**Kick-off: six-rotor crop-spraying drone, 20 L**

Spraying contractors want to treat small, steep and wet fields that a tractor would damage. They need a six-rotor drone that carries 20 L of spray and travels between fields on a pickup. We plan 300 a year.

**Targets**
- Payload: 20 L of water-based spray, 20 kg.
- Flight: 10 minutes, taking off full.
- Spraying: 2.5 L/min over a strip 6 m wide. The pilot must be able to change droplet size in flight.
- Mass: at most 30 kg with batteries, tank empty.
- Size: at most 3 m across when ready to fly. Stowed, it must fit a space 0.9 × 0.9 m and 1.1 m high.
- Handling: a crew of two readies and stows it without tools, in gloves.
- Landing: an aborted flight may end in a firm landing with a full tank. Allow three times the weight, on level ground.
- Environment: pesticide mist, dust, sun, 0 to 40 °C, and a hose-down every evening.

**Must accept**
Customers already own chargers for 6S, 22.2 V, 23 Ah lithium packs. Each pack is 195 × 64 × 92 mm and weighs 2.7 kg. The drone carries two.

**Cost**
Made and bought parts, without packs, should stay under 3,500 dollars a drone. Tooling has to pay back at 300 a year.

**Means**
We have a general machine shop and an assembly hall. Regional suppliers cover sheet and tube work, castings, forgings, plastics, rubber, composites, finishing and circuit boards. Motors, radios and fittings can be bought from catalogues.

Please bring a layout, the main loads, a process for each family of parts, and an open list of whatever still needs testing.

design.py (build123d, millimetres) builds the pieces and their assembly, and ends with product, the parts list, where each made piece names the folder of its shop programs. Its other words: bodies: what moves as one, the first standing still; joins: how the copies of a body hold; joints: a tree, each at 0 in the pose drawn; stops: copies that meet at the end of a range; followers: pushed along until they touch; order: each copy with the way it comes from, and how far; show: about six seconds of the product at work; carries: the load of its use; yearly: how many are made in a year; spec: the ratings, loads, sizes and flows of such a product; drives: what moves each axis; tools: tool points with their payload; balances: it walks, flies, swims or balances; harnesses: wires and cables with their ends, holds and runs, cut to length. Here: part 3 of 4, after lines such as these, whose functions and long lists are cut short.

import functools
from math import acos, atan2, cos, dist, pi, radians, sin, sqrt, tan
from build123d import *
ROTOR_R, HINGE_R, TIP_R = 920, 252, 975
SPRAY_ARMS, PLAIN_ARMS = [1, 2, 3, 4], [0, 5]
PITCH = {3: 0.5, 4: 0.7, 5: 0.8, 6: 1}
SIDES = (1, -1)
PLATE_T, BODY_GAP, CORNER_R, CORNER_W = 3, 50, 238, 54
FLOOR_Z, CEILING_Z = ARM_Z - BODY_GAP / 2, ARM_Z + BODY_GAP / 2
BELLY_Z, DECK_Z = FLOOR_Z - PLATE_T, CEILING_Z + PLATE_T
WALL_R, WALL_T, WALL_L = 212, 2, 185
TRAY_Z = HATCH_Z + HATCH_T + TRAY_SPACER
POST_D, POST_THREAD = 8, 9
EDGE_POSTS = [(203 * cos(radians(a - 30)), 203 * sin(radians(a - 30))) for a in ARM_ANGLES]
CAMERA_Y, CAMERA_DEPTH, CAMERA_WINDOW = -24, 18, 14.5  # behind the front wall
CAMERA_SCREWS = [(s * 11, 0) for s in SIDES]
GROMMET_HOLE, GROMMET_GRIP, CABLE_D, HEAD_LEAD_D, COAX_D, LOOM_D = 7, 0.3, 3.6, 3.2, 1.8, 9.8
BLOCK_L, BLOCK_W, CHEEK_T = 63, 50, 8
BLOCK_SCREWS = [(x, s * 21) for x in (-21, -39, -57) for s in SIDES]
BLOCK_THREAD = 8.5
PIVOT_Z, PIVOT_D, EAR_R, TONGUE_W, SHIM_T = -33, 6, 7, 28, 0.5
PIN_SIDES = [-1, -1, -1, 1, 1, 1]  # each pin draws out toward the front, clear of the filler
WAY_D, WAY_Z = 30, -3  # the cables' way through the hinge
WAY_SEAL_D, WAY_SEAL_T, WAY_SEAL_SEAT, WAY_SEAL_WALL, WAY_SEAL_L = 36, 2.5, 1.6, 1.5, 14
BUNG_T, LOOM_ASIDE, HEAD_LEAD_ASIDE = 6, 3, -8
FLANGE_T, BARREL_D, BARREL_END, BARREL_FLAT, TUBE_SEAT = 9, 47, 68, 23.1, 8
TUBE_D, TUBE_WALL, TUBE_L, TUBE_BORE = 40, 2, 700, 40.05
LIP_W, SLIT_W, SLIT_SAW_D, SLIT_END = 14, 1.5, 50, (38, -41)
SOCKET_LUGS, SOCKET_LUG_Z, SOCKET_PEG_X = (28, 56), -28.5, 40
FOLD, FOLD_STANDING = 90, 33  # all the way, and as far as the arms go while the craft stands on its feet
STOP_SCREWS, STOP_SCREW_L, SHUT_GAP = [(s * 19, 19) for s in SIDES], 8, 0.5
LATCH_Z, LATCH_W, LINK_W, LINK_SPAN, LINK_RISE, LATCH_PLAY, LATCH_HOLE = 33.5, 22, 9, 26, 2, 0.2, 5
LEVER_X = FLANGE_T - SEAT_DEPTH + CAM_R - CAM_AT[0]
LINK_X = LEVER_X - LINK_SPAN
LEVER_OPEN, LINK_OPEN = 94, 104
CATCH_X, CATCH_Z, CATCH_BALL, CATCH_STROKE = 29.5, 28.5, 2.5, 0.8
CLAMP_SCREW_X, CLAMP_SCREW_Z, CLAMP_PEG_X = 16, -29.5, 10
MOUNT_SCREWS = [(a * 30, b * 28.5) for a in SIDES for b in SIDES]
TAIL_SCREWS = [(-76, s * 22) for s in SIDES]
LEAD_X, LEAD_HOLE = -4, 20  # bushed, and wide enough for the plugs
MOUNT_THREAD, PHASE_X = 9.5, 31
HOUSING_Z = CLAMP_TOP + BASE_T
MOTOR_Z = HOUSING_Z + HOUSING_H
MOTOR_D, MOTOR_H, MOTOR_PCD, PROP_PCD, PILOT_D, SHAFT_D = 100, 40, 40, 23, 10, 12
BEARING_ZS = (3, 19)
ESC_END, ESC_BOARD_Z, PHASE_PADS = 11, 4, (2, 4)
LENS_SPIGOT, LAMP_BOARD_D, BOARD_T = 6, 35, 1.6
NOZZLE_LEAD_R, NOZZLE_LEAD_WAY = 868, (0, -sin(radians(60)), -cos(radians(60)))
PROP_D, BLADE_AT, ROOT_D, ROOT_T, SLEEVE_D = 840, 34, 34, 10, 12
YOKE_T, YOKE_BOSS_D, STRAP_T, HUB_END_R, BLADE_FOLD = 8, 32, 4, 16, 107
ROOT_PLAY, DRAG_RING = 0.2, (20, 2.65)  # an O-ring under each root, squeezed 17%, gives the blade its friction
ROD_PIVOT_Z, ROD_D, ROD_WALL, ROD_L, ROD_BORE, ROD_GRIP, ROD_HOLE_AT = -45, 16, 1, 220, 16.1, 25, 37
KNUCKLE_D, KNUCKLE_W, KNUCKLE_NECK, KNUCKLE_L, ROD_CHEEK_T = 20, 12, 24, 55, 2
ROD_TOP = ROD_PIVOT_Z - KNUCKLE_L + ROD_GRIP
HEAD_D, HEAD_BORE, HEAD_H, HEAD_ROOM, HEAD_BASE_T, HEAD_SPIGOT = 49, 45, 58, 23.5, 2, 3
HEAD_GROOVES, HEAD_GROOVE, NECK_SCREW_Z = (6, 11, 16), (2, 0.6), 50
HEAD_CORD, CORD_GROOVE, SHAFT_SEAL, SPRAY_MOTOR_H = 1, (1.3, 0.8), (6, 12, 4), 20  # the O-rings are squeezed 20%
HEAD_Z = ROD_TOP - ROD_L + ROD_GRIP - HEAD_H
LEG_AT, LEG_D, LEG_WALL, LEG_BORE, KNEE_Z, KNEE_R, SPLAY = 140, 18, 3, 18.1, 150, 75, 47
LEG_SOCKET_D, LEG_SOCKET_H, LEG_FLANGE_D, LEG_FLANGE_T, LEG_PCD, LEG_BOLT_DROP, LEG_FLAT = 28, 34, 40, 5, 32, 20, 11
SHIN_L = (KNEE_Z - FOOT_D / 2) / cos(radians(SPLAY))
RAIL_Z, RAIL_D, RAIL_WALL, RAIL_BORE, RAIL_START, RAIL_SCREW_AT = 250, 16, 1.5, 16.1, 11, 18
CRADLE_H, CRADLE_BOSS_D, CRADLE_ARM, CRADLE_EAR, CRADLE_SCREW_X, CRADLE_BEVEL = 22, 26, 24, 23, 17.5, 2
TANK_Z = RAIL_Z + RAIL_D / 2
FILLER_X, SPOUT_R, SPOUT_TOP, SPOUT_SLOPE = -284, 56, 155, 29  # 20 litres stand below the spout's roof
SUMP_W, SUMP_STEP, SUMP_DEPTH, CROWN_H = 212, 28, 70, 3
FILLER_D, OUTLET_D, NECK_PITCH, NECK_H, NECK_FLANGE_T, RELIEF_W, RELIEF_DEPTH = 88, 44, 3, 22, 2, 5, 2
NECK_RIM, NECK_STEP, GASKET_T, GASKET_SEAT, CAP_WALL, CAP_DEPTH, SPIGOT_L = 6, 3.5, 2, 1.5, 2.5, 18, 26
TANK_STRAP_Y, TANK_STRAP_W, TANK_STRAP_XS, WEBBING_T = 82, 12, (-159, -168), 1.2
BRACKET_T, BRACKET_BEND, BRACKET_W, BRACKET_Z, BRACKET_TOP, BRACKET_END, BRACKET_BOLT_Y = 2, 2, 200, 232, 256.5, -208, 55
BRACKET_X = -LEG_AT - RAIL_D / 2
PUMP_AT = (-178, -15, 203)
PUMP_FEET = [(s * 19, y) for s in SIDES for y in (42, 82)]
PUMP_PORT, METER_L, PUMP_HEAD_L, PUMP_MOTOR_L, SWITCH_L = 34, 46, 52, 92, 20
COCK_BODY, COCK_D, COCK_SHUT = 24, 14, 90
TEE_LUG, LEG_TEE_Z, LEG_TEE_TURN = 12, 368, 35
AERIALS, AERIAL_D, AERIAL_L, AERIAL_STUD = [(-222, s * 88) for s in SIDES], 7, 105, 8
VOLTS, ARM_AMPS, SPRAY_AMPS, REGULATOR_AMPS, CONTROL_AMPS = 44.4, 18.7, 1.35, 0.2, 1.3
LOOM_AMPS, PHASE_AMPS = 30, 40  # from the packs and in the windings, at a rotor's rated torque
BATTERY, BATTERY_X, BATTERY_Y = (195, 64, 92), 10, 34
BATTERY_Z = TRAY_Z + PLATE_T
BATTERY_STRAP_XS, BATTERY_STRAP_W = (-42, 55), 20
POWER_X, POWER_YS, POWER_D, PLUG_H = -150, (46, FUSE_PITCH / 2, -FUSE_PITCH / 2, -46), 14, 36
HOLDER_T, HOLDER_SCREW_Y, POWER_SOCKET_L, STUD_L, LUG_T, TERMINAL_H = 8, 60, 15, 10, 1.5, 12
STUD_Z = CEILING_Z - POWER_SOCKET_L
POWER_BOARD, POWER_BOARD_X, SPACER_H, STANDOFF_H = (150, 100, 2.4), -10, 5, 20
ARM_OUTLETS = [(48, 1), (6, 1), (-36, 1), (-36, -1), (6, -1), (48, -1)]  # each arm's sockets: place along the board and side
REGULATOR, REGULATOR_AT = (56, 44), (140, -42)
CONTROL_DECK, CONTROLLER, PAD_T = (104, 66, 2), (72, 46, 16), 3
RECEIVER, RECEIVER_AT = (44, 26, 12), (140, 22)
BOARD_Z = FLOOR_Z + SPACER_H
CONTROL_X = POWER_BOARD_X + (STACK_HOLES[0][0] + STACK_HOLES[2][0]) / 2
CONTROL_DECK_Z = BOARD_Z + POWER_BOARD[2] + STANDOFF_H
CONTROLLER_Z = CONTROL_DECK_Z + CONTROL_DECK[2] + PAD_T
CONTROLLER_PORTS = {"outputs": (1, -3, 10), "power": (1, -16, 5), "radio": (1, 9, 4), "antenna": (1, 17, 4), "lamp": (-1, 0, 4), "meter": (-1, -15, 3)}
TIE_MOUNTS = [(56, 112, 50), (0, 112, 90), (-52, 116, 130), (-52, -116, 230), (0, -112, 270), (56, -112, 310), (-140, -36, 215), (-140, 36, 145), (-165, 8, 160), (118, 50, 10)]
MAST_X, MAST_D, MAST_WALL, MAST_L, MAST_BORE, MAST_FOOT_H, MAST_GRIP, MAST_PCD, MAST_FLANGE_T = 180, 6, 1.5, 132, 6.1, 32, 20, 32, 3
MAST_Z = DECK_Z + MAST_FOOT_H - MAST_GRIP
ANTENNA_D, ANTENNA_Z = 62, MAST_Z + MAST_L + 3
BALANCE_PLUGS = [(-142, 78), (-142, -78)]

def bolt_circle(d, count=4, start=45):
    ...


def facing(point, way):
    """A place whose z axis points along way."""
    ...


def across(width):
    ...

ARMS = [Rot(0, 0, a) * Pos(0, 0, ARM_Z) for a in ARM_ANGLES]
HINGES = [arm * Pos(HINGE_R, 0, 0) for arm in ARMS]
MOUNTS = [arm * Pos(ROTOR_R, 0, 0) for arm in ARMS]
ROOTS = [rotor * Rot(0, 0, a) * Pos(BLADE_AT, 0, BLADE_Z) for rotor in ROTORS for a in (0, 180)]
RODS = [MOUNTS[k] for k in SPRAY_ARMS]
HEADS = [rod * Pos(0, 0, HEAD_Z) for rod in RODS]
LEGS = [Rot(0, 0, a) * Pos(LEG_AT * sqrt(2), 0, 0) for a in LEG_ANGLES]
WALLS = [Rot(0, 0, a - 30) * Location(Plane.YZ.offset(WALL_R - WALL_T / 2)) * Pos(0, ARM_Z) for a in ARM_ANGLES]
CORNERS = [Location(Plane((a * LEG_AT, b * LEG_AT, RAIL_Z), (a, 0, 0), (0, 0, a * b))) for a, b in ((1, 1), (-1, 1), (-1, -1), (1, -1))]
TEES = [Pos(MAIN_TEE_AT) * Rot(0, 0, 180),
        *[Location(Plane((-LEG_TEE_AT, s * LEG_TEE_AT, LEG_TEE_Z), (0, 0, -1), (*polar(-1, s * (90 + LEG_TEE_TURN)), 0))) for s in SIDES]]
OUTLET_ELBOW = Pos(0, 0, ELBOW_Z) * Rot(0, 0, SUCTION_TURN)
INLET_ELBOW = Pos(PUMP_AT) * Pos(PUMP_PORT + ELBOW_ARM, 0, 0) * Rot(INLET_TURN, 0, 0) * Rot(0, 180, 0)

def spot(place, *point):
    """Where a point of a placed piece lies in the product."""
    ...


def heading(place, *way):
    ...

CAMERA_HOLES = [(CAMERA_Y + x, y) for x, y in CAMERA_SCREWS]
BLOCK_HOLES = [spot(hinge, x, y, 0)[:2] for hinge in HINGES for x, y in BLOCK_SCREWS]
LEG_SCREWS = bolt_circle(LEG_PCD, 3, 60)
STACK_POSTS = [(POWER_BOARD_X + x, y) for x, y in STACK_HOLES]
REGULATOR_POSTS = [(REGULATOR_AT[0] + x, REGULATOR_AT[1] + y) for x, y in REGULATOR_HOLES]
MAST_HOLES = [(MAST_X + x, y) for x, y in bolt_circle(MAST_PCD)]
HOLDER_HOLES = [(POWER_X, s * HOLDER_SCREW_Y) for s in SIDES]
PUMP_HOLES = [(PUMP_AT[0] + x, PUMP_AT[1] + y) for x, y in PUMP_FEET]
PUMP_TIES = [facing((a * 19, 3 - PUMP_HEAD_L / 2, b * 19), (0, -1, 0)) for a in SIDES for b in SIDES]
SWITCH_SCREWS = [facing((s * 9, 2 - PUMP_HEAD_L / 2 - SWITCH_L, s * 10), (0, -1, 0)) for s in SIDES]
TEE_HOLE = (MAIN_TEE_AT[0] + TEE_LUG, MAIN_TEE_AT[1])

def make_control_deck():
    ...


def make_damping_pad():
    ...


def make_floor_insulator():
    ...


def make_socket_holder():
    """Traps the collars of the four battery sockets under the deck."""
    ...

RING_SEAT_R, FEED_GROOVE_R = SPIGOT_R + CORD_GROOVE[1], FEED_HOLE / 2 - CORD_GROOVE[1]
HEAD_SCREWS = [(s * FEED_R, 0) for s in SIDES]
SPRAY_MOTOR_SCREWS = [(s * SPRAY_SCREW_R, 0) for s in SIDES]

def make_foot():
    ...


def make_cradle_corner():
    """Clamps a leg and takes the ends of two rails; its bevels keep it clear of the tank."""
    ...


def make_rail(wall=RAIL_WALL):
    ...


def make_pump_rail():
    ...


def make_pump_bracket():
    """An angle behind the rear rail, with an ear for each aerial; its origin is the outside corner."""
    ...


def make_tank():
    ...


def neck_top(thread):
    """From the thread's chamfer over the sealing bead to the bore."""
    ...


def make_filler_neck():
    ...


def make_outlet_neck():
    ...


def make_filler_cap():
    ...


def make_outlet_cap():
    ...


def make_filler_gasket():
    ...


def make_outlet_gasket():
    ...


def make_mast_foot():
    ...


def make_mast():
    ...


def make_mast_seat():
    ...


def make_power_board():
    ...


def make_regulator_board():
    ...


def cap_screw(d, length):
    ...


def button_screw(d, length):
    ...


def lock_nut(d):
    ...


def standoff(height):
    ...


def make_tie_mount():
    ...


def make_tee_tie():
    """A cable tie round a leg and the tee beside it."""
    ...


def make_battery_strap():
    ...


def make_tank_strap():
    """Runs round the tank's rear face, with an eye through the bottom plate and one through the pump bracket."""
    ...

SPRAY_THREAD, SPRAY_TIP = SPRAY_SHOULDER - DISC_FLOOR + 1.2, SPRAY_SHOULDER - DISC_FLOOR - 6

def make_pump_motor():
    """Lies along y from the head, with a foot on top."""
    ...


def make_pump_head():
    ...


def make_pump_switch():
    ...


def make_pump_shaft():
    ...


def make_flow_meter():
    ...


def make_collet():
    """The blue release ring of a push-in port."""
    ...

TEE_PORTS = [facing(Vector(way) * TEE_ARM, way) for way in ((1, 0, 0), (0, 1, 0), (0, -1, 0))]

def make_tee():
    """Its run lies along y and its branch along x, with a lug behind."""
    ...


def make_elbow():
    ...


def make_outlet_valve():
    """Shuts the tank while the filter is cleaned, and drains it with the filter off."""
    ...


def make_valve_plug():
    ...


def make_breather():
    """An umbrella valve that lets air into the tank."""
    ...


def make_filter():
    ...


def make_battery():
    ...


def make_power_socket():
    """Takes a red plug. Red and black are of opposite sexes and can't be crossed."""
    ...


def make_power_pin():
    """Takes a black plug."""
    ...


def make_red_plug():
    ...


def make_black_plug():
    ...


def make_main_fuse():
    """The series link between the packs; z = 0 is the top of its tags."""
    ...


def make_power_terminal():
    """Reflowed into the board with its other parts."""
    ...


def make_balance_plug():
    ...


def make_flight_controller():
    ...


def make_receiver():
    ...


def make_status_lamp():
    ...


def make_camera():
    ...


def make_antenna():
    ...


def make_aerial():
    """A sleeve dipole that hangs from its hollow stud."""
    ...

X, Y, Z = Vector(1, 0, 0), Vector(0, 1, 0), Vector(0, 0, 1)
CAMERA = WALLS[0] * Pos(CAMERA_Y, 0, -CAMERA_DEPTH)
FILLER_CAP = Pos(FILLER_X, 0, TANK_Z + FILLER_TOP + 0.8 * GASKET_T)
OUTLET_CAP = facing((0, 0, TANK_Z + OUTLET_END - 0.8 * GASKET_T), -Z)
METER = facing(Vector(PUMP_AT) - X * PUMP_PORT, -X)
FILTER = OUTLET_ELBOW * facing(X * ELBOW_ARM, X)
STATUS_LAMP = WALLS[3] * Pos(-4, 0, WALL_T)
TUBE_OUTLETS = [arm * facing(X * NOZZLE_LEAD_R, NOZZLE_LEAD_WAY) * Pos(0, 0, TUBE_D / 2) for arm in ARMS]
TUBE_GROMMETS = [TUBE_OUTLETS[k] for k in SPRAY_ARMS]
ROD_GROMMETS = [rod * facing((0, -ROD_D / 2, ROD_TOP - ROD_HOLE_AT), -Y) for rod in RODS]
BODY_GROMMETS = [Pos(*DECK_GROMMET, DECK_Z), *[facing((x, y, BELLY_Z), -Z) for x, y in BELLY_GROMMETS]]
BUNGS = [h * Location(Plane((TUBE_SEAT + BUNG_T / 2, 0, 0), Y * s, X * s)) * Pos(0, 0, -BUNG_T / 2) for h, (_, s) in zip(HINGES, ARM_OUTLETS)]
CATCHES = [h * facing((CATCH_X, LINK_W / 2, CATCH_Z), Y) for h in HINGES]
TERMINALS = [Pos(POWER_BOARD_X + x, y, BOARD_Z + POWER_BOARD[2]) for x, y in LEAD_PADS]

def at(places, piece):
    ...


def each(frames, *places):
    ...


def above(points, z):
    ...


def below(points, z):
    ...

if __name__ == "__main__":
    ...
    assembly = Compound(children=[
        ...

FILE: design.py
        *at(each(LEGS, facing((LEG_FLAT, 0, BELLY_Z - LEG_BOLT_DROP), X)), button_screw(4, 25)),  # Leg bolt
        *at(each(LEGS, Pos(0, 0, KNEE_Z) * Rot(0, -SPLAY, 0) * Pos(0, 0, -SHIN_L)), make_foot()),  # Foot
        *at(CORNERS, make_cradle_corner()),  # Cradle corner
        *at(each(CORNERS, facing((CRADLE_SCREW_X, LIP_W / 2, 0), Y)), cap_screw(4, 14)),  # Corner screw
        *at(each(CORNERS, *below([(-RAIL_SCREW_AT, 0), (0, -RAIL_SCREW_AT)], -CRADLE_H / 2)), button_screw(3, 22)),  # Rail screw
        *at([Rot(0, 0, a) * Pos(LEG_AT, 0, RAIL_Z) for a in (0, 90, 270)], make_rail()),  # Rail
        Pos(-LEG_AT, 0, RAIL_Z) * make_pump_rail(),  # Pump rail-1
        Pos(BRACKET_X, 0, BRACKET_Z) * make_pump_bracket(),  # Pump bracket-1
        *at([facing((BRACKET_X - BRACKET_T, s * BRACKET_BOLT_Y, RAIL_Z), -X) for s in SIDES], cap_screw(4, 25)),  # Bracket bolt
        *at([facing((BRACKET_X + RAIL_D, s * BRACKET_BOLT_Y, RAIL_Z), X) for s in SIDES], lock_nut(4)),  # Bracket nut
        Pos(0, 0, TANK_Z) * make_tank(),  # Tank-1
        *at([Pos(0, s * TANK_STRAP_Y, TANK_Z) for s in SIDES], make_tank_strap()),  # Tank strap
        Pos(FILLER_X, 0, TANK_Z + SPOUT_TOP) * make_filler_neck(),  # Filler neck-1
        facing((0, 0, TANK_Z - SUMP_DEPTH), -Z) * make_outlet_neck(),  # Outlet neck-1
        FILLER_CAP * make_filler_cap(),  # Filler cap-1
        FILLER_CAP * Pos(0, 0, -GASKET_T) * make_filler_gasket(),  # Filler gasket-1
        FILLER_CAP * make_breather(),  # Breather-1
        OUTLET_CAP * make_outlet_cap(),  # Outlet cap-1
        OUTLET_CAP * Pos(0, 0, -GASKET_T) * make_outlet_gasket(),  # Outlet gasket-1
        OUTLET_ELBOW * make_outlet_valve(),  # Outlet valve-1
        OUTLET_ELBOW * make_valve_plug(),  # Valve plug-1
        INLET_ELBOW * make_elbow(),  # Elbow-1
        FILTER * make_filter(),  # Filter-1
        Pos(PUMP_AT) * make_pump_motor(),  # Pump motor-1
        Pos(PUMP_AT) * make_pump_head(),  # Pump head-1
        Pos(PUMP_AT) * make_pump_switch(),  # Pump switch-1
        Pos(PUMP_AT) * make_pump_shaft(),  # Pump shaft-1
        *at(each([Pos(PUMP_AT)], *PUMP_TIES), cap_screw(3, 55)),  # Pump head screw
        *at(each([Pos(PUMP_AT)], *SWITCH_SCREWS), button_screw(3, 25)),  # Switch screw
        *at(above(PUMP_HOLES, BRACKET_Z + BRACKET_T), button_screw(4, 10)),  # Pump screw
        METER * make_flow_meter(),  # Flow meter-1
        METER * Pos(0, 0, METER_L) * make_collet(),  # Meter collet-1
        *at(TEES, make_tee()),  # Tee
        *at(each(TEES, *TEE_PORTS), make_collet()),  # Tee collet
        Pos(*TEE_HOLE, BRACKET_Z + BRACKET_T + 4) * cap_screw(3, 12),  # Tee screw-1
        facing((*TEE_HOLE, BRACKET_Z), -Z) * lock_nut(3),  # Tee nut-1
        *at(each(LEGS[1:3], Pos(0, 0, LEG_TEE_Z - 15)), make_tee_tie()),  # Tee tie
        *at([Pos(BATTERY_X, s * BATTERY_Y, BATTERY_Z) for s in SIDES], make_battery()),  # Battery
        *at([Pos(x, s * BATTERY_Y, TRAY_Z) for s in SIDES for x in BATTERY_STRAP_XS], make_battery_strap()),  # Battery strap
        *at(above([(POWER_X, y) for y in POWER_YS[::2]], DECK_Z), make_red_plug()),  # Red plug
        *at(above([(POWER_X, y) for y in POWER_YS[1::2]], DECK_Z), make_black_plug()),  # Black plug
        *at(above(BALANCE_PLUGS, DECK_Z), make_balance_plug()),  # Balance plug
        *at(above([(POWER_X, y) for y in POWER_YS[::2]], CEILING_Z), make_power_socket()),  # Power socket
        *at(above([(POWER_X, y) for y in POWER_YS[1::2]], CEILING_Z), make_power_pin()),  # Power pin
        Pos(POWER_X, 0, STUD_Z) * make_main_fuse(),  # Main fuse-1
        *at(below([(POWER_X, y) for y in POWER_YS], STUD_Z - LUG_T), lock_nut(6)),  # Stud nut
        Pos(POWER_X, 0, CEILING_Z) * make_socket_holder(),  # Socket holder-1
        *at(above(HOLDER_HOLES, DECK_Z), button_screw(3, 16)),  # Holder screw
        *at(below(HOLDER_HOLES, CEILING_Z - HOLDER_T), lock_nut(3)),  # Holder nut
        *at(above(STACK_POSTS + REGULATOR_POSTS, FLOOR_Z), standoff(SPACER_H)),  # Spacer
        *at(below(STACK_POSTS + REGULATOR_POSTS, BELLY_Z), button_screw(3, 16)),  # Board screw
        Pos(POWER_BOARD_X, 0, FLOOR_Z) * make_floor_insulator(),  # Floor insulator-1
        Pos(POWER_BOARD_X, 0, BOARD_Z) * make_power_board(),  # Power board-1
        *at(TERMINALS, make_power_terminal()),  # Power terminal
        *at(each(TERMINALS, Pos(0, 0, TERMINAL_H + LUG_T)), cap_screw(6, 10)),  # Terminal screw
        Pos(*REGULATOR_AT, BOARD_Z) * make_regulator_board(),  # Regulator board-1
        *at(above(REGULATOR_POSTS, BOARD_Z + BOARD_T), lock_nut(3)),  # Board nut
        *at(above(STACK_POSTS, BOARD_Z + POWER_BOARD[2]), standoff(STANDOFF_H)),  # Standoff
        Pos(CONTROL_X, 0, CONTROL_DECK_Z) * make_control_deck(),  # Control deck-1
        *at(above(STACK_POSTS, CONTROL_DECK_Z + CONTROL_DECK[2]), button_screw(3, 8)),  # Deck screw
        Pos(CONTROL_X, 0, CONTROLLER_Z - PAD_T) * make_damping_pad(),  # Damping pad-1
        Pos(CONTROL_X, 0, CONTROLLER_Z) * make_flight_controller(),  # Flight controller-1
        Pos(*RECEIVER_AT, FLOOR_Z) * make_receiver(),  # Receiver-1
        *at(above(AERIALS, BRACKET_Z), make_aerial()),  # Aerial
        *at(above(AERIALS, BRACKET_Z + BRACKET_T), lock_nut(6)),  # Aerial nut
        STATUS_LAMP * make_status_lamp(),  # Status lamp-1
        CAMERA * make_camera(),  # Camera-1
        *at(each(WALLS[:1], *above(CAMERA_HOLES, WALL_T)), button_screw(3, 6)),  # Camera screw
        Pos(MAST_X, 0, DECK_Z) * make_mast_foot(),  # Mast foot-1
        *at(above(MAST_HOLES, DECK_Z + MAST_FLANGE_T), cap_screw(3, 12)),  # Mast screw
        *at(below(MAST_HOLES, CEILING_Z), lock_nut(3)),  # Mast nut
        Pos(MAST_X, 0, MAST_Z) * make_mast(),  # Mast-1
        Pos(MAST_X, 0, MAST_Z + MAST_L) * make_mast_seat(),  # Mast seat-1
        Pos(MAST_X, 0, ANTENNA_Z) * make_antenna(),  # Antenna-1
        *at([Pos(x, y, FLOOR_Z) * Rot(0, 0, a) for x, y, a in TIE_MOUNTS], make_tie_mount()),  # Tie mount
    ])


# ---------------------------------------------------------------- pieces
def thread(male, d, start, end, pitch=None):
    return {"male": male, "d": d, "pitch": pitch or PITCH[d], "from": start, "to": end}


def taps(d, points, z, to):
    return [thread(False, d, (x, y, z), (x, y, to)) for x, y in points]


def taps_under(d, places, start, end):
    return [thread(False, d, spot(place, 0, 0, -start), spot(place, 0, 0, -end)) for place in places]


def bought(name, finish, material, grams, **more):
    return {"bought": name, "finish": finish, "material": material, "grams": grams, **more}


LAMINATE, ALLOY, HARD_ALLOY = "phenolic laminate", "aluminium 6061-T6", "aluminium 7075-T6"
CARBON, BLACK, GREY = "#26272b plastic", "#1d1e22 anodised", "#8d93a3 anodised"
MADE = {
    (LAMINATE, CARBON): ["Bottom plate", "Top plate", "Hatch", "Battery tray", "Front wall", "Rear wall", "Side wall", "Control deck", "Arm tube", "Rod", "Mast"],
    (HARD_ALLOY, GREY): ["Hinge block", "Hinge socket", "Latch link", "Latch lever"],
    (HARD_ALLOY, BLACK): ["Prop yoke", "Prop strap"],
    (ALLOY, BLACK): ["Post", "Motor clamp", "Controller base", "Controller housing", "Rod cheek", "Rod knuckle", "Head shell", "Head base", "Spray disc",
                     "Leg socket", "Leg", "Cradle corner", "Rail", "Pump rail", "Mast foot", "Mast seat"],
    ("aluminium 5052-H32", BLACK): ["Pump bracket"],
    ("stainless steel 304", "stainless steel"): ["Blade sleeve", "Feed pipe"],
    ("PA6-GF30", "#9a9ca3 plastic"): ["Blade CCW", "Blade CW"],
    ("PC", "clear green"): ["Lamp lens"],
    ("HDPE", "#e6d014 plastic"): ["Tank", "Filler neck", "Outlet neck"],
    ("HDPE", "white plastic"): ["Filler cap", "Outlet cap"],
    ("rubber EPDM", "black rubber"): ["Foot", "Filler gasket", "Outlet gasket", "Window seal", "Way seal", "Loom bung"],
    ("PC V0", "black plastic"): ["Floor insulator"],
    ("acetal (POM)", "black plastic"): ["Socket holder"],
    ("foam", "dark grey foam"): ["Damping pad", "Hatch gasket"],
    ("FR4", "green plastic"): ["Power board", "Regulator board", "Lamp board"],
}

THREADS = {
    "Post": taps(3, [(0, 0)], 0, POST_THREAD) + taps(3, [(0, 0)], BODY_GAP, BODY_GAP - POST_THREAD),
    "Hinge block": [t for s in SIDES for t in taps(3, BLOCK_SCREWS, s * BODY_GAP / 2, s * (BODY_GAP / 2 - BLOCK_THREAD))],
    "Hinge socket": [thread(False, 4, (x, -SLIT_W / 2, SOCKET_LUG_Z), (x, -LIP_W / 2, SOCKET_LUG_Z)) for x in SOCKET_LUGS]
                    + [thread(False, 3, (SOCKET_PEG_X, s * BARREL_FLAT, 0), (SOCKET_PEG_X, s * TUBE_D / 2, 0)) for s in SIDES]
                    + [thread(False, 5, (SHUT_GAP, y, z), (FLANGE_T, y, z)) for y, z in STOP_SCREWS]
                    + [thread(False, 4, *[(CATCH_X, y, CATCH_Z) for y in across(LINK_W)])],
    "Motor clamp": [thread(False, 3, (a * CLAMP_PEG_X, s * (BARREL_D + 1) / 2, 0), (a * CLAMP_PEG_X, s * TUBE_D / 2, 0)) for a in SIDES for s in SIDES],
    "Controller housing": taps(4, MOUNT_SCREWS, 0, MOUNT_THREAD) + taps(3, TAIL_SCREWS, 0, MOUNT_THREAD),
    "Prop yoke": taps(5, [(s * BLADE_AT, 0) for s in SIDES], YOKE_T, 0),
    "Head shell": taps(3, HEAD_SCREWS, HEAD_ROOM, HEAD_ROOM + 6) + [thread(False, 3, (0, -KNUCKLE_D / 2, NECK_SCREW_Z), (0, -ROD_D / 2, NECK_SCREW_Z))],
    "Leg socket": taps(3, LEG_SCREWS, 0, -LEG_FLANGE_T) + [thread(False, 4, (-LEG_D / 2, 0, -LEG_BOLT_DROP), (-LEG_SOCKET_D / 2, 0, -LEG_BOLT_DROP))],
    "Cradle corner": taps(3, [(-RAIL_SCREW_AT, 0), (0, -RAIL_SCREW_AT)], RAIL_D / 2, CRADLE_H / 2)
                     + [thread(False, 4, (CRADLE_SCREW_X, -SLIT_W / 2, 0), (CRADLE_SCREW_X, -LIP_W / 2, 0))],
    **{f"{name} neck": [thread(True, d, (0, 0, neck_top(d)[0][1]), (0, 0, NECK_FLANGE_T + RELIEF_W), NECK_PITCH)] for name, d in (("Filler", FILLER_D), ("Outlet", OUTLET_D))},
    **{f"{name} cap": [thread(False, d, (0, 0, -CAP_DEPTH), (0, 0, -GASKET_SEAT - RELIEF_W), NECK_PITCH)] for name, d in (("Filler", FILLER_D), ("Outlet", OUTLET_D))},
}
# Every screw in a tapped metal hole is set with medium threadlocker, and every nut locks itself.
STANDARD = {
    "ISO7380 M3x6": ["Tip screw", "Camera screw"], "ISO7380 M3x8": ["Leg socket screw", "Deck screw"], "ISO7380 M3x10": ["Post screw", "Tail screw", "Block screw", "Spray motor screw"],
    "ISO7380 M3x16": ["Holder screw", "Board screw"], "ISO7380 M3x22": ["Rail screw"], "ISO7380 M3x25": ["Switch screw"], "ISO7380 M3x30": ["Yoke screw", "Head screw"],
    "ISO7380 M3x5": ["Root screw"], "ISO7380 M4x10": ["Motor screw", "Pump screw"], "ISO7380 M4x25": ["Leg bolt"], "ISO4762 M4x20": ["Clamp bolt"],
    "ISO7380 M5x25": ["Blade bolt", "Rod bolt"], "ISO4762 M3x12": ["Tee screw", "Mast screw"], "ISO4762 M3x20": ["Hatch screw"],
    "ISO4762 M3x55": ["Pump head screw"], "ISO4762 M4x14": ["Socket screw", "Mount screw", "Corner screw"], "ISO4762 M4x25": ["Cheek bolt", "Bracket bolt"],
    "ISO10642 M3x10": ["Flush screw"], "ISO7380 M3x4": ["Neck screw"], "ISO4762 M6x10": ["Terminal screw"], "ISO7040 M6": ["Stud nut", "Aerial nut"],
    "ISO10511 M3": ["Tee nut", "Holder nut", "Board nut", "Mast nut"], "ISO10511 M4": ["Latch nut", "Clamp nut", "Disc nut", "Bracket nut"],
    "ISO7040 M5": ["Hinge nut", "Rod nut"], "ISO4026 M5x8": ["Stop screw"], "NYLON M5": ["Rod washer"], "ORING {}x{}".format(*DRAG_RING): ["Drag ring"],
}
MOTOR = "brushless outrunner motor 100 x 40, 100 rpm/V, 48 V 2800 W, with two 6001-2RS bearings"
SPRAY_MOTOR = "brushless motor 28 x 20 with built-in driver, 48 V 60 W, 20000 rpm"
PUMP = "diaphragm pump with brushless motor and driver, 48 V 60 W, 5 L/min, 3.5 bar, IP67"
FLOW_METER, TEE = "turbine flow meter 0.3 to 6 L/min, 5 V, push-in 8", "push-in tee 8"
CATCH, VALVE = "ball spring plunger M4 x 9, stainless, 12 to 18 N", "quarter-turn angle valve, push-in 12"
BULLET = "7 mm anti-spark bullet {}, single pole, 150 A"
PIECES = {
    **{name: {"folder": name.lower().replace(" ", "_"), "material": material, "finish": finish, **({"threads": THREADS[name]} if name in THREADS else {})}
       for (material, finish), names in MADE.items() for name in names},
    **{name: {"bought": size, **({"material": "stainless steel 304", "finish": "stainless steel"} if "ISO" in size else {})} for size, names in STANDARD.items() for name in names},
    "Head ring": {"bought": f"ORING {HEAD_BORE}x{HEAD_CORD}", "material": "rubber FKM"},
    "Feed ring": {"bought": f"ORING {2 * FEED_GROOVE_R:g}x{HEAD_CORD}", "material": "rubber FKM"},
    "Shaft seal": bought("rotary shaft lip seal {} x {} x {}, FKM".format(*SHAFT_SEAL), "black rubber", "rubber FKM", 0.6),
    "Latch bolt": bought("shoulder screw 5 x 22, M4, hardened stainless", "stainless steel", "stainless steel 420", 5.5, threads=[thread(True, 4, (0, 0, -LATCH_W), (0, 0, -LATCH_W - 7))]),
    "Catch plunger": bought(CATCH, "stainless steel", "stainless steel 304", 0.6, threads=[thread(True, 4, (0, 0, 0), (0, 0, -LINK_W))]),
    "Catch ball": bought(CATCH, "stainless steel", "stainless steel 420", 0.06),
    "Hinge pin": bought("shoulder screw ISO 7379 6 x 50, M5, hardened stainless", "stainless steel", "stainless steel 420", 15, threads=[thread(True, 5, (0, 0, -BLOCK_W), (0, 0, -BLOCK_W - 9.5))]),
    "Hinge washer": bought("PTFE washer 6.2 x 12 x 0.5", "white plastic", "PTFE", 0.1),
    "Blade washer": bought("nylon shim 12.2 x 32 x 0.5", "white plastic", "PA6", 0.3),
    "Motor base": bought(MOTOR, BLACK, "aluminium", 88, threads=taps(4, bolt_circle(MOTOR_PCD), 0, 8)),
    "Motor stator": bought(MOTOR, "copper", "copper", 350),
    "Motor bearing": bought(MOTOR, "steel", "steel", 21),
    "Motor bell": bought(MOTOR, BLACK, "aluminium", 250, threads=taps(3, bolt_circle(PROP_PCD), MOTOR_H, MOTOR_H - 9)),
    "Speed controller": bought("sensorless field-oriented speed controller, potted, 12S 80 A, with 5 V lamp output", "#1c3f2c plastic", "aluminium", 70),
    "Spray motor": bought(SPRAY_MOTOR, "aluminium", "aluminium", 52, threads=taps(3, SPRAY_MOTOR_SCREWS, 0, 6)),
    "Spray shaft": bought(SPRAY_MOTOR, "stainless steel", "stainless steel 304", 10, threads=[thread(True, 4, (0, 0, SPRAY_THREAD), (0, 0, SPRAY_TIP))]),
    "Pump motor": bought(PUMP, "black plastic", "aluminium", 225,
                         threads=taps(4, PUMP_FEET, BRACKET_Z - PUMP_AT[2], BRACKET_Z - PUMP_AT[2] - 10) + taps_under(3, PUMP_TIES, PUMP_HEAD_L - 3, PUMP_HEAD_L + 4.5)),
    "Pump head": bought(PUMP, "#dcdccd plastic", "PP", 95, threads=taps_under(3, SWITCH_SCREWS, SWITCH_L - 2, SWITCH_L + 7)),
    "Pump switch": bought(PUMP, "black plastic", "PP", 15),
    "Pump shaft": bought(PUMP, "steel", "stainless steel 304", 38),
    "Flow meter": bought(FLOW_METER, "black plastic", "acetal (POM)", 28),
    "Meter collet": bought(FLOW_METER, "#1560d8 plastic", "acetal (POM)", 0.4),
    "Tee": bought(TEE, "black plastic", "acetal (POM)", 12),
    "Tee collet": bought(TEE, "#1560d8 plastic", "acetal (POM)", 0.4),
    "Elbow": bought("push-in elbow 12", "black plastic", "acetal (POM)", 18),
    "Outlet valve": bought(VALVE, "black plastic", "acetal (POM)", 26),
    "Valve plug": bought(VALVE, "black plastic", "acetal (POM)", 6),
    "Filter": bought("in-line suction filter, 50 mesh, stem 12, push-in 12", "white plastic", "PP", 22),
    "Breather": bought("umbrella breather valve 14, stem 4", "white rubber", "silicone", 0.3),
    "Drip valve": bought("insert check valve 5.5 x 7.3, ribbed, stainless, opens at 0.4 bar", "stainless steel", "stainless steel 304", 1),
    "Tee tie": bought("cable tie 4 x 120", "black plastic", "PA6", 0.6, flexible=True),
    "Tie mount": bought("self-adhesive cable tie mount 19 x 19", "black plastic", "PA6", 0.8),
    "Arm grommet": bought("rubber grommet 7 x 2.9", "black rubber", "rubber EPDM", 0.3),
    "Blind grommet": bought("rubber blanking grommet 7", "black rubber", "rubber EPDM", 0.3),
    "Body grommet": bought("rubber grommet 7 x 3.3", "black rubber", "rubber EPDM", 0.3),
    "Coax grommet": bought("rubber grommet 7 x 1.5", "black rubber", "rubber EPDM", 0.3),
    "Tray spacer": bought("aluminium spacer 3.2 x 7 x 2", BLACK, "aluminium", 0.2),
    "Lead bush": bought("nylon cable bush 20 x 17.5 x 10", "black plastic", "PA6", 0.9),
    "Spacer": bought("aluminium hexagon standoff M3 x 5", "aluminium", "aluminium", 0.3, threads=taps(3, [(0, 0)], 0, SPACER_H)),
    "Standoff": bought("aluminium hexagon standoff M3 x 20", "aluminium", "aluminium", 1.1, threads=taps(3, [(0, 0)], 0, STANDOFF_H)),
    "Tank strap": bought("hook-and-loop webbing strap 12 x 350", "black fabric", "fabric", 4),
    "Battery strap": bought("hook-and-loop webbing strap 20 x 400", "black fabric", "fabric", 8),
    # Bare packs with no cut-off of their own: the main fuse clears a short, and the controller lands at low voltage.
    "Battery": bought("lithium polymer battery pack 6S 22.2 V 23 Ah 25C with balance lead", "#4b4c58 plastic", "lithium polymer", 2680),
    "Red plug": bought(BULLET.format("plug, male, red"), "red plastic", "PA6", 14),
    "Black plug": bought(BULLET.format("plug, female, black"), "black plastic", "PA6", 14),
    **{name: bought(BULLET.format(f"panel socket with M6 stud, {sex}, {colour}"), f"{colour} plastic", "PA6", 14, threads=[thread(True, 6, (0, 0, -POWER_SOCKET_L), (0, 0, -POWER_SOCKET_L - STUD_L))])
       for name, sex, colour in (("Power socket", "female", "red"), ("Power pin", "male", "black"))},
    "Main fuse": bought("MEGA bolt-down fuse 250 A 70 V, M6", "black plastic", "copper", 12),
    "Power terminal": bought("board screw terminal M6, 13 x 13 x 12, tinned brass, 250 A", "tin", "brass", 15, threads=taps(6, [(0, 0)], TERMINAL_H, 1.5)),
    "Aerial": bought("2.4 GHz dipole aerial with M6 stud and coaxial lead", "black plastic", "TPE", 8, threads=[thread(True, 6, (0, 0, 0), (0, 0, BRACKET_T + AERIAL_STUD))]),
    "Balance plug": bought("balance plug JST XH 7", "white plastic", "PA6", 1.5),
    "Flight controller": bought("spraying flight controller with gyros, accelerometers and barometer, 5 V 3 W, each outlet current-limited", "aluminium", "aluminium", 85),
    "Receiver": bought("2.4 GHz control, telemetry and video receiver, 5 V 1.5 W", "black plastic", "ABS", 18),
    "Status lamp": bought("status lamp module with USB port, 5 V 0.5 W", "#38393d plastic", "ASA", 12),
    "Camera": bought("pilot's camera, 5 V 1 W", "black plastic", "aluminium", 25, threads=taps(3, CAMERA_SCREWS, CAMERA_DEPTH, CAMERA_DEPTH - 6)),
    "Antenna": bought("satellite antenna with receiver and compass, 5 V 0.5 W", "white plastic", "ASA", 40),
}


# ---------------------------------------------------------------- bodies, joins and joints
def some(name, first, last):
    return [f"{name}-{n}" for n in range(first, last + 1)]


def of(k, *names):
    """The copies that belong to the k-th of several like groups; (name, count) where each has more than one."""
    pairs = [name if isinstance(name, tuple) else (name, 1) for name in names]
    return [copy for name, count in pairs for copy in some(name, k * count + 1, (k + 1) * count)]


def blades(k):
    return of(k // 2, ("Blade CCW" if k % 2 else "Blade CW", 2))


def clamp_bolts(k):
    return of(SPRAY_ARMS.index(k), ("Cheek bolt", 2)) if k in SPRAY_ARMS else of(PLAIN_ARMS.index(k), ("Clamp bolt", 2))


def hinge(name, on, moves, place, point, axis, **more):
    return {"name": name, "type": "hinge", "on": on, "moves": moves, "at": spot(place, *point), "axis": heading(place, *axis), **more}


def stop(joint, angle, *between):
    return {"joint": joint, "at": angle, "between": between}


bodies = {"frame": ["Bottom plate-1"], "pump shaft": ["Pump shaft-1"], "valve plug": ["Valve plug-1"], "filler cap": of(0, "Filler cap", "Filler gasket", "Breather")}
joints = [hinge("pump", "frame", "pump shaft", Pos(PUMP_AT), (0, 0, 0), Y),
          hinge("valve", "frame", "valve plug", OUTLET_ELBOW, (0, 0, 0), X, range=[0, COCK_SHUT], holds_by=["Outlet valve-1", "Valve plug-1"]),
          {"name": "filler", "type": "screw", "on": "frame", "moves": "filler cap", "at": spot(FILLER_CAP, 0, 0, 0), "axis": Z, "pitch": NECK_PITCH, "range": [0, 2160], "comes_out": True}]
drives = [{"joint": "pump", "by": ["Pump motor-1", "Pump shaft-1"], "rated": 0.13, "peak": 0.25, "speed": 21000}]
stops, followers = [], []
joins = [
    *[["Tank-1", rail, "rests"] for rail in some("Rail", 1, 3) + ["Pump rail-1"]],  # also caged by legs and body, and strapped
    ["Filler neck-1", "Tank-1", "weld"], ["Outlet neck-1", "Tank-1", "weld"],  # spin-welded, where a blown tank has its necks moulded on
    ["Breather-1", "Filler cap-1", "snap"], ["Filler gasket-1", "Filler cap-1", "press"], ["Mast-1", "Mast foot-1", "glue"], ["Mast seat-1", "Mast-1", "glue"],
    # push-in ports, whose toothed collet holds the stem, whose O-ring seals it, and which let go by hand
    ["Outlet valve-1", "Outlet cap-1", "press"], ["Filter-1", "Outlet valve-1", "press"], ["Elbow-1", "Pump head-1", "press"], ["Flow meter-1", "Pump head-1", "press"],
    *[[terminal, "Power board-1", "solder"] for terminal in some("Power terminal", 1, 2)],
    # double-sided tape, which peels off for a change
    ["Damping pad-1", "Control deck-1", "glue"], ["Flight controller-1", "Damping pad-1", "glue"], ["Receiver-1", "Bottom plate-1", "glue"],
    ["Hatch gasket-1", "Top plate-1", "glue"], ["Window seal-1", "Rear wall-1", "glue"], ["Floor insulator-1", "Bottom plate-1", "glue"],
    ["Status lamp-1", "Rear wall-1", "glue"], ["Antenna-1", "Mast seat-1", "glue"], *[[mount, "Bottom plate-1", "glue"] for mount in some("Tie mount", 1, len(TIE_MOUNTS))]]
for k in range(4):
    joins += [[*of(k, "Foot", "Leg"), "press"], [*of(k, "Cradle corner", "Leg"), "clamp"]]
for k in range(2):
    n = k + 1
    # the straps close by hook and loop
    joins += [[strap, held, "tie"] for strap in of(k, ("Battery strap", 2)) for held in (f"Battery-{n}", "Battery tray-1")]
    joins += [[f"Tank strap-{n}", held, "tie"] for held in ("Bottom plate-1", "Pump bracket-1")]
    joins += [[f"Tee tie-{n}", f"Leg-{n + 1}", "tie"], [f"Tee tie-{n}", f"Tee-{n + 1}", "tie"],
              [f"Balance plug-{n}", "Top plate-1", "rests"],  # it hangs on its lead
              [f"Red plug-{n}", f"Power socket-{n}", "press"], [f"Black plug-{n}", f"Power pin-{n}", "press"]]  # sprung contacts, pulled by hand
for k in range(6):
    n = k + 1
    block, socket, link, lever, tube, yoke = of(k, "Hinge block", "Hinge socket", "Latch link", "Latch lever", "Arm tube", "Prop yoke")
    bodies[f"arm {n}"] = of(k, "Hinge socket", ("Socket screw", 2), ("Root screw", 2), ("Stop screw", 2), "Arm tube", "Motor clamp", ("Tip screw", 4), ("Clamp nut", 2),
                            "Controller base", "Lead bush", "Speed controller", "Controller housing", ("Mount screw", 4), ("Tail screw", 2), ("Motor screw", 4),
                            "Motor base", "Motor stator", ("Motor bearing", 2), "Lamp lens", "Lamp board", "Loom bung", "Catch plunger") + clamp_bolts(k)
    bodies[f"catch {n}"] = of(k, "Catch ball")
    bodies[f"link {n}"] = [link]
    bodies[f"lever {n}"] = [lever, *of(2 * k + 1, "Latch bolt", "Latch nut")]
    bodies[f"hub {n}"] = of(k, "Motor bell", "Prop yoke", "Prop strap", ("Yoke screw", 4), ("Blade sleeve", 2), ("Blade washer", 4), ("Blade bolt", 2))
    joins += [[socket, tube, "clamp"], [f"Motor clamp-{n}", tube, "clamp"], [f"Loom bung-{n}", tube, "press"], [f"Way seal-{n}", block, "glue"],
              [f"Lamp lens-{n}", tube, "glue"], [*of(k, "Lamp board", "Lamp lens"), "glue"], [*of(k, "Lead bush", "Controller base"), "glue"],  # silicone, cut for a change
              [*of(k, "Speed controller", "Controller base"), "glue"]]  # an adhesive heat pad
    joints += [hinge(f"link {n}", "frame", f"link {n}", HINGES[k], (LINK_X, 0, LATCH_Z), -Y, range=[0, LINK_OPEN], after={f"lever {n}": LEVER_OPEN}, holds_by=[lever, socket]),
               hinge(f"lever {n}", f"link {n}", f"lever {n}", HINGES[k], (LEVER_X, 0, LATCH_Z), -Y, range=[0, LEVER_OPEN], holds_by=[lever, socket]),
               hinge(f"fold {n}", "frame", f"arm {n}", HINGES[k], (0, 0, PIVOT_Z), Y, range=[0, FOLD], holds_by=[lever, socket],
                     after={f"lever {n}": LEVER_OPEN, f"link {n}": LINK_OPEN, **({f"rod {n}": FOLD} if k in SPRAY_ARMS else {})}),
               hinge(f"rotor {n}", f"arm {n}", f"hub {n}", MOUNTS[k], (0, 0, MOTOR_Z + BEARING_ZS[1]), Z),
               {**hinge(f"catch {n}", f"arm {n}", f"catch {n}", CATCHES[k], (0, 0, 0), Z, range=[-CATCH_STROKE, 0]), "type": "slide"}]
    followers.append({"joint": f"catch {n}", "between": [f"Catch ball-{n}", lever], "toward": 1})
    stops += [stop(f"fold {n}", 0, f"Stop screw-{2 * n}", block), stop(f"fold {n}", FOLD, socket, block), stop(f"lever {n}", 0, lever, socket), stop(f"lever {n}", LEVER_OPEN, lever, link),
              stop(f"link {n}", 0, link, socket), stop(f"link {n}", LINK_OPEN, link, "Top plate-1")]
    # 100 rpm/V is 0.095 N m an ampere: 40 A in the windings without end, 70 A for seconds
    drives.append({"joint": f"rotor {n}", "by": of(k, "Motor stator", "Motor bell"), "rated": 3.8, "peak": 6.6, "speed": 20400})
    for b, (letter, blade) in enumerate(zip("ab", blades(k))):
        name, drag_ring = f"blade {n}{letter}", f"Drag ring-{2 * k + b + 1}"
        bodies[name] = [blade, drag_ring]
        joins.append([drag_ring, blade, "press"])
        joints.append(hinge(name, f"hub {n}", name, ROOTS[2 * k + b], (0, 0, 0), Z, range=[-BLADE_FOLD, BLADE_FOLD], holds_by=[drag_ring, of(2 * k + b, ("Blade washer", 2))[0]]))
        stops += [stop(name, s * BLADE_FOLD, blade, yoke) for s in SIDES]
for i, k in enumerate(SPRAY_ARMS):
    n = k + 1
    bodies[f"arm {n}"] += of(i, ("Rod cheek", 2), ("Rod washer", 2), "Rod bolt", "Rod nut", "Arm grommet")
    bodies[f"rod {n}"] = of(i, "Rod knuckle", "Rod", "Head shell", "Head base", ("Head screw", 2), "Feed pipe", "Drip valve", "Spray motor", ("Spray motor screw", 2),
                            "Head ring", "Feed ring", "Shaft seal", "Neck screw") + of(i + 4, "Arm grommet")
    bodies[f"disc {n}"] = of(i, "Spray shaft", "Spray disc", "Disc nut")
    joins += [[*of(i, *pair), "glue"] for pair in (("Rod", "Rod knuckle"), ("Rod", "Head shell"), ("Feed pipe", "Head base"))]
    joins += [[*of(i, *pair), "press"] for pair in (("Drip valve", "Feed pipe"), ("Shaft seal", "Head base"))]
    joints += [hinge(f"rod {n}", f"arm {n}", f"rod {n}", MOUNTS[k], (0, 0, ROD_PIVOT_Z), Y, range=[0, FOLD], holds_by=[f"Rod washer-{2 * i + 1}", f"Rod knuckle-{i + 1}"]),
               hinge(f"disc {n}", f"rod {n}", f"disc {n}", HEADS[i], (0, 0, HEAD_ROOM / 2), Z)]
    stops += [stop(f"rod {n}", angle, f"Rod knuckle-{i + 1}", f"Motor clamp-{n}") for angle in (0, FOLD)]
    drives.append({"joint": f"disc {n}", "by": of(i, "Spray motor", "Spray shaft"), "rated": 0.025, "peak": 0.05, "speed": 120000})
for i, k in enumerate(PLAIN_ARMS):
    bodies[f"arm {k + 1}"] += of(i, "Blind grommet")


# ---------------------------------------------------------------- order of assembly
def put(copies, way=None, travel=40, place=Pos()):
    copies = [copies] if isinstance(copies, str) else copies
    return {"put": copies, **({"from": heading(place, *way), "travel": travel} if way is not None else {})}


def group(name, *steps):
    return {"group": name, "steps": list(steps)}


def rod_steps(i, k):
    arm, washers = ARMS[k], of(i, ("Rod washer", 2))
    return [
        group(f"rod {k + 1}", put(of(i, "Rod")), put(of(i, "Rod knuckle"), Z), put(of(i, "Head shell"), -Z), put(of(i, "Neck screw"), -Y, 15, arm), put(of(i + 4, "Arm grommet"), Z, 10, ROD_GROMMETS[i]),
              group(f"feed {k + 1}", put(of(i, "Feed pipe")), put(of(i, "Drip valve"), -Z, 10), put(of(i, "Feed ring"), Z, 25)),
              group(f"spinner {k + 1}", put(of(i, "Head base")), put(of(i, "Shaft seal"), Z), put(of(i, "Head ring"), Z),
                    put(of(i, "Spray motor", "Spray shaft"), Z), put(of(i, ("Spray motor screw", 2)), -Z), put(f"@feed {k + 1}", Z)),
              put(f"@spinner {k + 1}", -Z, 60), put(of(i, ("Head screw", 2)), -Z, 60), put(of(i, "Spray disc"), -Z), put(of(i, "Disc nut"), -Z)),
        put(f"@rod {k + 1}", -Z), put(washers, X, 25, arm), put(of(i, "Rod bolt"), Y, 40, arm), put(of(i, "Rod nut"), -Y, 40, arm)]


def arm_steps(k):
    n, arm = k + 1, ARMS[k]
    i = SPRAY_ARMS.index(k) if k in SPRAY_ARMS else None
    tips, roots = of(k, ("Tip screw", 4)), of(k, ("Root screw", 2))
    cheeks = [] if i is None else [put(cheek, Y * s, 30, arm) for cheek, s in zip(of(i, ("Rod cheek", 2)), SIDES)]
    outlet = of(PLAIN_ARMS.index(k), "Blind grommet") if i is None else of(i, "Arm grommet")
    return [
        group(f"arm {n}", put(of(k, "Arm tube")), put(of(k, "Loom bung"), -X, 15, arm), put(of(k, "Hinge socket"), -X, 70, arm), put(roots[0], Y, 15, arm), put(roots[1], -Y, 15, arm),
              put(of(k, ("Socket screw", 2)), Y, 35, arm), put(of(k, ("Stop screw", 2)), X, 70, arm),
              put(of(k, "Motor clamp"), X, 85, arm), put(tips[:2], Y, 20, arm), put(tips[2:], -Y, 20, arm), *cheeks, put(outlet, Z, 10, TUBE_OUTLETS[k]),
              put(clamp_bolts(k), Y, 55, arm), put(of(k, ("Clamp nut", 2)), -Y, 30, arm),
              group(f"drive {n}", put(of(k, "Controller housing")), put(of(k, "Motor base", "Motor stator", ("Motor bearing", 2), "Motor bell"), Z), put(of(k, ("Motor screw", 4)), -Z),
                    group(f"controller {n}", put(of(k, "Controller base")), put(of(k, "Lead bush"), Z), put(of(k, "Speed controller"), Z)),
                    put(f"@controller {n}", -Z), put(of(k, ("Tail screw", 2)), -Z)),
              put(f"@drive {n}", Z), put(of(k, ("Mount screw", 4)), -Z, 75),
              group(f"lamp {n}", put(of(k, "Lamp lens")), put(of(k, "Lamp board"), -X, 10, arm)), put(f"@lamp {n}", X, 25, arm), *([] if i is None else rod_steps(i, k))),
        put(of(k, "Way seal"), X, 30, arm), put(f"@arm {n}", X, 40, arm), put(of(k, ("Hinge washer", 2)), -Z, 20),
        put(of(k, "Hinge pin"), Y * PIN_SIDES[k], 62, arm), put(of(k, "Hinge nut"), Y * -PIN_SIDES[k], 15, arm)]


def latch_steps(k):
    arm = ARMS[k]
    bolted = lambda j: [put(of(j, "Latch bolt"), Y, 35, arm), put(of(j, "Latch nut"), -Y, 15, arm)]
    return [group(f"latch {k + 1}", put(of(k, "Latch link")), put(of(k, "Latch lever"), X, 25, arm), *bolted(2 * k + 1)),
            {"put": [f"@latch {k + 1}"], "path": [Vector(heading(arm, *X)) * 1.5, Z * 30]}, *bolted(2 * k), put(of(k, "Catch plunger", "Catch ball"), -Y, 20, arm)]


def propeller_steps(k):
    washers = of(k, ("Blade washer", 4))
    ringed = [group(f"blade {k + 1}{letter}", put(blade), put(drag_ring, -Z)) for letter, blade, drag_ring in zip("ab", blades(k), of(k, ("Drag ring", 2)))]
    return [*ringed,
            group(f"propeller {k + 1}", put(of(k, "Prop yoke")), put(of(k, ("Blade sleeve", 2)), Z), put(washers[::2], Z), *[put("@" + blade["group"], Z) for blade in ringed],
                  put(washers[1::2], Z), put(of(k, "Prop strap"), Z), put(of(k, ("Blade bolt", 2)), Z)), put(f"@propeller {k + 1}", Z), put(of(k, ("Yoke screw", 4)), Z)]


def cradle_end(name, rail, first, second):
    return group(name, put(rail), put(of(first, "Cradle corner"), Y, 20, CORNERS[first]), put(of(second, "Cradle corner"), Y, 20, CORNERS[second]),
                 *[put(of(k, ("Rail screw", 2))[1], -Z, 30, CORNERS[k]) for k in (first, second)])


order = [
    cradle_end("rear of cradle", "Pump rail-1", 1, 2), put("@rear of cradle"), put(some("Rail", 2, 3), X, 20),
    cradle_end("front of cradle", "Rail-1", 0, 3), put("@front of cradle", X, 20),
    *[step for k in range(4) for step in (put(of(k, ("Rail screw", 2))[0], -Z, 30, CORNERS[k]), put(of(k, "Leg"), -Z, 190), put(of(k, "Corner screw"), Y, 25, CORNERS[k]),
                                          put(of(k, "Foot"), -Z, 30, LEGS[k] * Rot(0, -SPLAY, 0)))],
    put("Pump bracket-1", -X), put(some("Bracket bolt", 1, 2), -X, 90), put(some("Bracket nut", 1, 2), X, 15),
    put(of(0, "Tee", ("Tee collet", 3)), Z), put("Tee screw-1", Z), put("Tee nut-1", -Z),
    # the pump comes assembled
    group("pump", put(of(0, "Pump motor", "Pump shaft")), put("Pump head-1", -Y), put(some("Pump head screw", 1, 4), -Y, 60), put("Pump switch-1", -Y), put(some("Switch screw", 1, 2), -Y)),
    put("@pump", -Z), put(some("Pump screw", 1, 4), Z), put("Elbow-1", X, 30), put(of(0, "Flow meter", "Meter collet"), -X, 20),
    put(some("Aerial", 1, 2), -Z, 20), put(some("Aerial nut", 1, 2), Z),
    group("tank", put("Tank-1"), put("Filler neck-1", Z), put("Outlet neck-1", -Z)),
    put("@tank", Z, 260), put("Outlet gasket-1", -Z), put("Outlet cap-1", -Z), put(of(0, "Outlet valve", "Valve plug"), -Z, 30), put("Filter-1", Z, 30, FILTER),
    group("body", put("Bottom plate-1"), put(some("Leg socket", 1, 4), -Z), put(some("Leg socket screw", 1, 12), Z),
          put(some("Hinge block", 1, 6), Z), put(some("Block screw", 1, len(BLOCK_HOLES)), -Z), put(some("Post", 1, 10), Z), put(some("Post screw", 1, 10), -Z),
          put(some("Tie mount", 1, len(TIE_MOUNTS)), Z), put(some("Body grommet", 2, 3) + some("Coax grommet", 1, 2), -Z, 10), put("Floor insulator-1", Z, 60),
          group("power board", put("Power board-1"), put(some("Power terminal", 1, 2), Z)),
          put(some("Board screw", 1, 8), -Z), put(some("Spacer", 1, 8), Z), put("@power board", Z, 60), put(["Regulator board-1", "Receiver-1"], Z, 60),
          put(some("Standoff", 1, 4), Z), put(some("Board nut", 1, 4), Z), put("Control deck-1", Z), put(some("Deck screw", 1, 4), Z), put("Damping pad-1", Z), put("Flight controller-1", Z)),
    put("@body", Z), *[put(of(k, "Leg bolt"), X, 40, LEGS[k]) for k in range(4)], {"put": some("Tank strap", 1, 2), "in_place": "threaded"},
    *[put(of(k, "Tee", ("Tee collet", 3)), X, 40, LEGS[k]) for k in (1, 2)], {"put": some("Tee tie", 1, 2), "in_place": "tied"},
    *[step for k in range(6) for step in arm_steps(k)],
    group("front wall", put("Front wall-1"), put("Camera-1", -X), put(some("Camera screw", 1, 2), X)), put("@front wall", Z, 60),
    group("rear wall", put("Rear wall-1"), put("Window seal-1", X)), put("@rear wall", Z, 60), put(some("Side wall", 1, 4), Z, 60), put("Status lamp-1", -X, 20),
    group("deck", put("Top plate-1"), put(of(0, ("Power socket", 2), ("Power pin", 2)), -Z), put("Socket holder-1", -Z), put(some("Holder screw", 1, 2), Z), put(some("Holder nut", 1, 2), -Z),
          put("Main fuse-1", -Z), put(some("Stud nut", 1, 4), -Z),
          put("Body grommet-1", Z, 10), put("Mast foot-1", Z), put(some("Mast screw", 1, 4), Z), put(some("Mast nut", 1, 4), -Z), put("Mast-1", Z), put("Mast seat-1", Z)),
    put("@deck", Z), put(some("Flush screw", 1, len(BLOCK_HOLES + EDGE_POSTS)), Z), put(some("Terminal screw", 1, 2), Z, 60), put("Antenna-1", Z),
    *[step for k in range(6) for step in latch_steps(k)],
    put("Hatch gasket-1", Z), put(some("Tray spacer", 1, 4), Z), put("Hatch-1", Z), put(some("Tray spacer", 5, 8), Z),
    group("tray", put("Battery tray-1"), put(some("Battery", 1, 2), Z), {"put": some("Battery strap", 1, 4), "in_place": "threaded"}), put("@tray", Z), put(some("Hatch screw", 1, 4), Z),
    group("filler cap", put("Filler cap-1"), put("Filler gasket-1", -Z, 25), put("Breather-1", -Z, 30)), put("@filler cap", Z, 20),
    *[step for k in range(6) for step in propeller_steps(k)],
    put(some("Black plug", 1, 2), Z, 20), put(some("Red plug", 1, 2), Z, 20), put(some("Balance plug", 1, 2), Z, 20),
]


# ---------------------------------------------------------------- wiring and hoses
# 44.4 V rail: two 22.2 V packs in series, 119 A in hover and 300 A for seconds, by the battery and main leads to the power board.
#   The 250 A main fuse is the series link: it clears a short anywhere behind the sockets, and one pack plugged into the middle pair.
#   The four bullet plugs are the main switch: the craft has no other, and no stop button, brake or encoder.
#   Each rotor: its speed controller, with no fuse that could stop it in flight, by its arm loom (19 A in hover, 30 A at rated torque,
#   60 A for seconds) and motor leads (30, 40 and 70 A).
#   Each spray head and the pump: a driver of its own, behind a 3 A fuse, by its head lead or the pump cable (1.35 A).
# 5 V rail: the regulator board, behind a 1 A fuse, 1.3 A by the control supply to the flight controller, which passes it on to
#   receiver, camera, antenna, flow meter and status lamp, each by the lead of its name, from an outlet that cuts off by itself at 0.7 A.
# Rotors, discs and pump follow pulse-width signals, which the signal lead brings to the power board, and stop when these do.
def end(on, by, place, point, out, row=None, **more):
    return {"on": on, "by": by, "at": spot(place, *point), "out": heading(place, *out), **({} if row is None else {"row": heading(place, *row)}), **more}


def hold(place, point, along, **how):
    return {"at": spot(place, *point), "along": heading(place, *along), **how}


def socket_of(board, ref, **more):
    return {"board": f"{board} board-1", "ref": ref, **more}


def port(name, **more):
    front, y, pins = CONTROLLER_PORTS[name]
    return end("Flight controller-1", f"JST GH {pins}", Pos(CONTROL_X, 0, CONTROLLER_Z), (front * CONTROLLER[0] / 2, y, CONTROLLER[2] / 2), X * front, Y, keyed="label", **more)


def receiver_port(front):
    return end("Receiver-1", "JST GH 4", Pos(*RECEIVER_AT, FLOOR_Z), (front * RECEIVER[0] / 2, 0, RECEIVER[2] / 2), X * front, Y)


def cores(nets, amps):
    """Pin to pin, in order: returns are black and signals grey."""
    colours = {"GND": "black", "+5V": "red", **dict.fromkeys(["VREG", "PUMP", *(f"HEAD{k + 1}" for k in SPRAY_ARMS)], "brown")}
    return [(net, str(pin), colours.get(net, "grey"), amps if net in colours else 0.01) for pin, net in enumerate(nets.split(), 1)]


def wires(gauge, nets, amps):
    return {"wires": [[net, f"a.{pin}", f"b.{pin}", f"AWG{gauge} silicone {colour}", load] for net, pin, colour, load in cores(nets, amps)]}


def cable(kind, nets, amps, d=CABLE_D):
    return {"cables": [{"kind": kind, "d": d, "from": "a", "to": "b", "cores": [[net, pin, pin, colour, load] for net, pin, colour, load in cores(nets, amps)]}]}


def hose(d):
    return {"cables": [{"kind": "clear PU hose", "d": d, "from": "a", "to": "b", "finish": "clear"}]}


def line(name, after, a, b, way, load, **holds):
    return {"name": name, "after": after, "ends": {"a": a, "b": b}, "holds": holds, "runs": [["a", *way, "b"]], **load}


def tied(k, d, aside=0):
    x, y, angle = TIE_MOUNTS[k]
    return hold(Pos(x, y, FLOOR_Z) * Rot(0, 0, angle), (0, aside, 5 + d / 2), X, tie=f"Tie mount-{k + 1}")


def gripped(k, places=BODY_GROMMETS, name="Body"):
    return hold(places[k], (0, 0, -1), Z, by=f"{name} grommet-{k + 1}")


def through_hinge(k, aside):
    return [spot(HINGES[k], x, aside * ARM_OUTLETS[k][1], WAY_Z) for x in (-BLOCK_L, -WAY_SEAL_L)]


def in_bung(k, aside):
    return hold(BUNGS[k], (aside, WAY_Z, BUNG_T / 2), Z, by=f"Loom bung-{k + 1}")


def in_arm(k, aside, last):
    return [spot(ARMS[k], last - 60, aside * ARM_OUTLETS[k][1], WAY_Z), spot(ARMS[k], last, 0, WAY_Z)]


def arm_loom(k):
    """The speed controller's own leads; the slack for folding lies inside the body."""
    n, side = k + 1, ARM_OUTLETS[k][1]
    leads = MOUNTS[k] * Pos(LEAD_X - 2, 0, HOUSING_Z + ESC_BOARD_Z)
    pins = {pin: spot(leads, *point, 0) for pin, point in zip("1234", ((0, -2.4), (0, 2.4), (3, -0.6), (3, 0.6)))}
    power, signal, slack = (51, 64, 205) if k % 3 == 1 else (60, 70, 225)
    return {"name": f"Arm loom {n}", "after": f"Hinge nut-{n}",
            "ends": {"power": socket_of("Power", f"J1{n}", **THREADED), "signal": socket_of("Power", f"J2{n}", **THREADED),
                     "drive": end(f"Speed controller-{n}", "lead", leads, (0, 0, 0), -Z, pins=pins)},
            "holds": {"tie": tied(k, 10, 3 * side), "bung": in_bung(k, LOOM_ASIDE)},
            "runs": [["power", power, "tie"], ["signal", signal, "tie"],
                     {"via": ["tie", slack, *through_hinge(k, LOOM_ASIDE), "bung", 695, *in_arm(k, LOOM_ASIDE, ROTOR_R - 35), "drive"], "cover": "braid"}],
            "wires": [["GND", "power.1", "drive.1", "AWG12 silicone black", LOOM_AMPS], ["VBAT", "power.2", "drive.2", "AWG12 silicone red", LOOM_AMPS],
                      [f"ROTOR{n}", "signal.1", "drive.3", "AWG26 silicone white", 0.01], ["GND", "signal.2", "drive.4", "AWG26 silicone black", 0.7]]}


def head_lead(i, k):
    """Runs inside arm and rod, and outside in a loop at the rod's pivot."""
    n, side = k + 1, ARM_OUTLETS[k][1]
    board, slack = (65, 210) if k % 3 == 1 else (75, 232)
    down_rod = [spot(ROD_GROMMETS[i], 0, 0, z) for z in (8, -5)] + [spot(RODS[i], 0, 0, z) for z in (ROD_TOP - 2 * ROD_HOLE_AT, HEAD_Z + HEAD_H)]
    return line(f"Head lead {n}", f"Hinge nut-{n}", socket_of("Power", f"J3{n}", **THREADED), end(f"Spray motor-{i + 1}", "lead", HEADS[i], (0, 0, HEAD_SPIGOT + SPRAY_MOTOR_H), Z, X),
                [board, "tie", slack, *through_hinge(k, HEAD_LEAD_ASIDE), "bung", 625, *in_arm(k, HEAD_LEAD_ASIDE, NOZZLE_LEAD_R - 15), "arm", 354, *down_rod],
                cable("3x0.25 PTFE flex cable", f"HEAD{n} GND DISCS", SPRAY_AMPS, HEAD_LEAD_D), tie=tied(k, HEAD_LEAD_D, -5 * side), bung=in_bung(k, HEAD_LEAD_ASIDE), arm=gripped(i, TUBE_GROMMETS, "Arm"))


def mount_leads(k):
    n, mount, controller = k + 1, MOUNTS[k], f"Speed controller-{k + 1}"
    phases = {"wires": [[net, f"a.{pin}", f"b.{pin}", f"4 mm2 silicone {colour}", PHASE_AMPS] for pin, net, colour in zip("123", "UVW", ("black", "yellow", "blue"))]}
    return [line(f"Motor leads {n}", f"Motor screw-{4 * n}", end(f"Motor base-{n}", "lead", mount, (PHASE_X, 0, MOTOR_Z), -Z, Y, pitch=5.2),
                 end(controller, "solder", mount, (*PHASE_PADS, HOUSING_Z + ESC_BOARD_Z + 5), Y, X, pitch=5.2), [62, spot(mount, 20, 22, HOUSING_Z + 7)], phases),
            line(f"Lamp lead {n}", f"Mount screw-{4 * n}", end(controller, "lead", mount, (LEAD_X + 6, 0, HOUSING_Z + ESC_BOARD_Z), -Z, Y),
                 {"board": f"Lamp board-{n}", "ref": "J1", **THREADED}, [60], wires(26, "+5V GND", 0.15))]


def heavy_wire(net, colour):
    return {"wires": [[net, "a.1", "b.1", f"AWG4 silicone {colour.lower()}", PACK_AMPS]]}
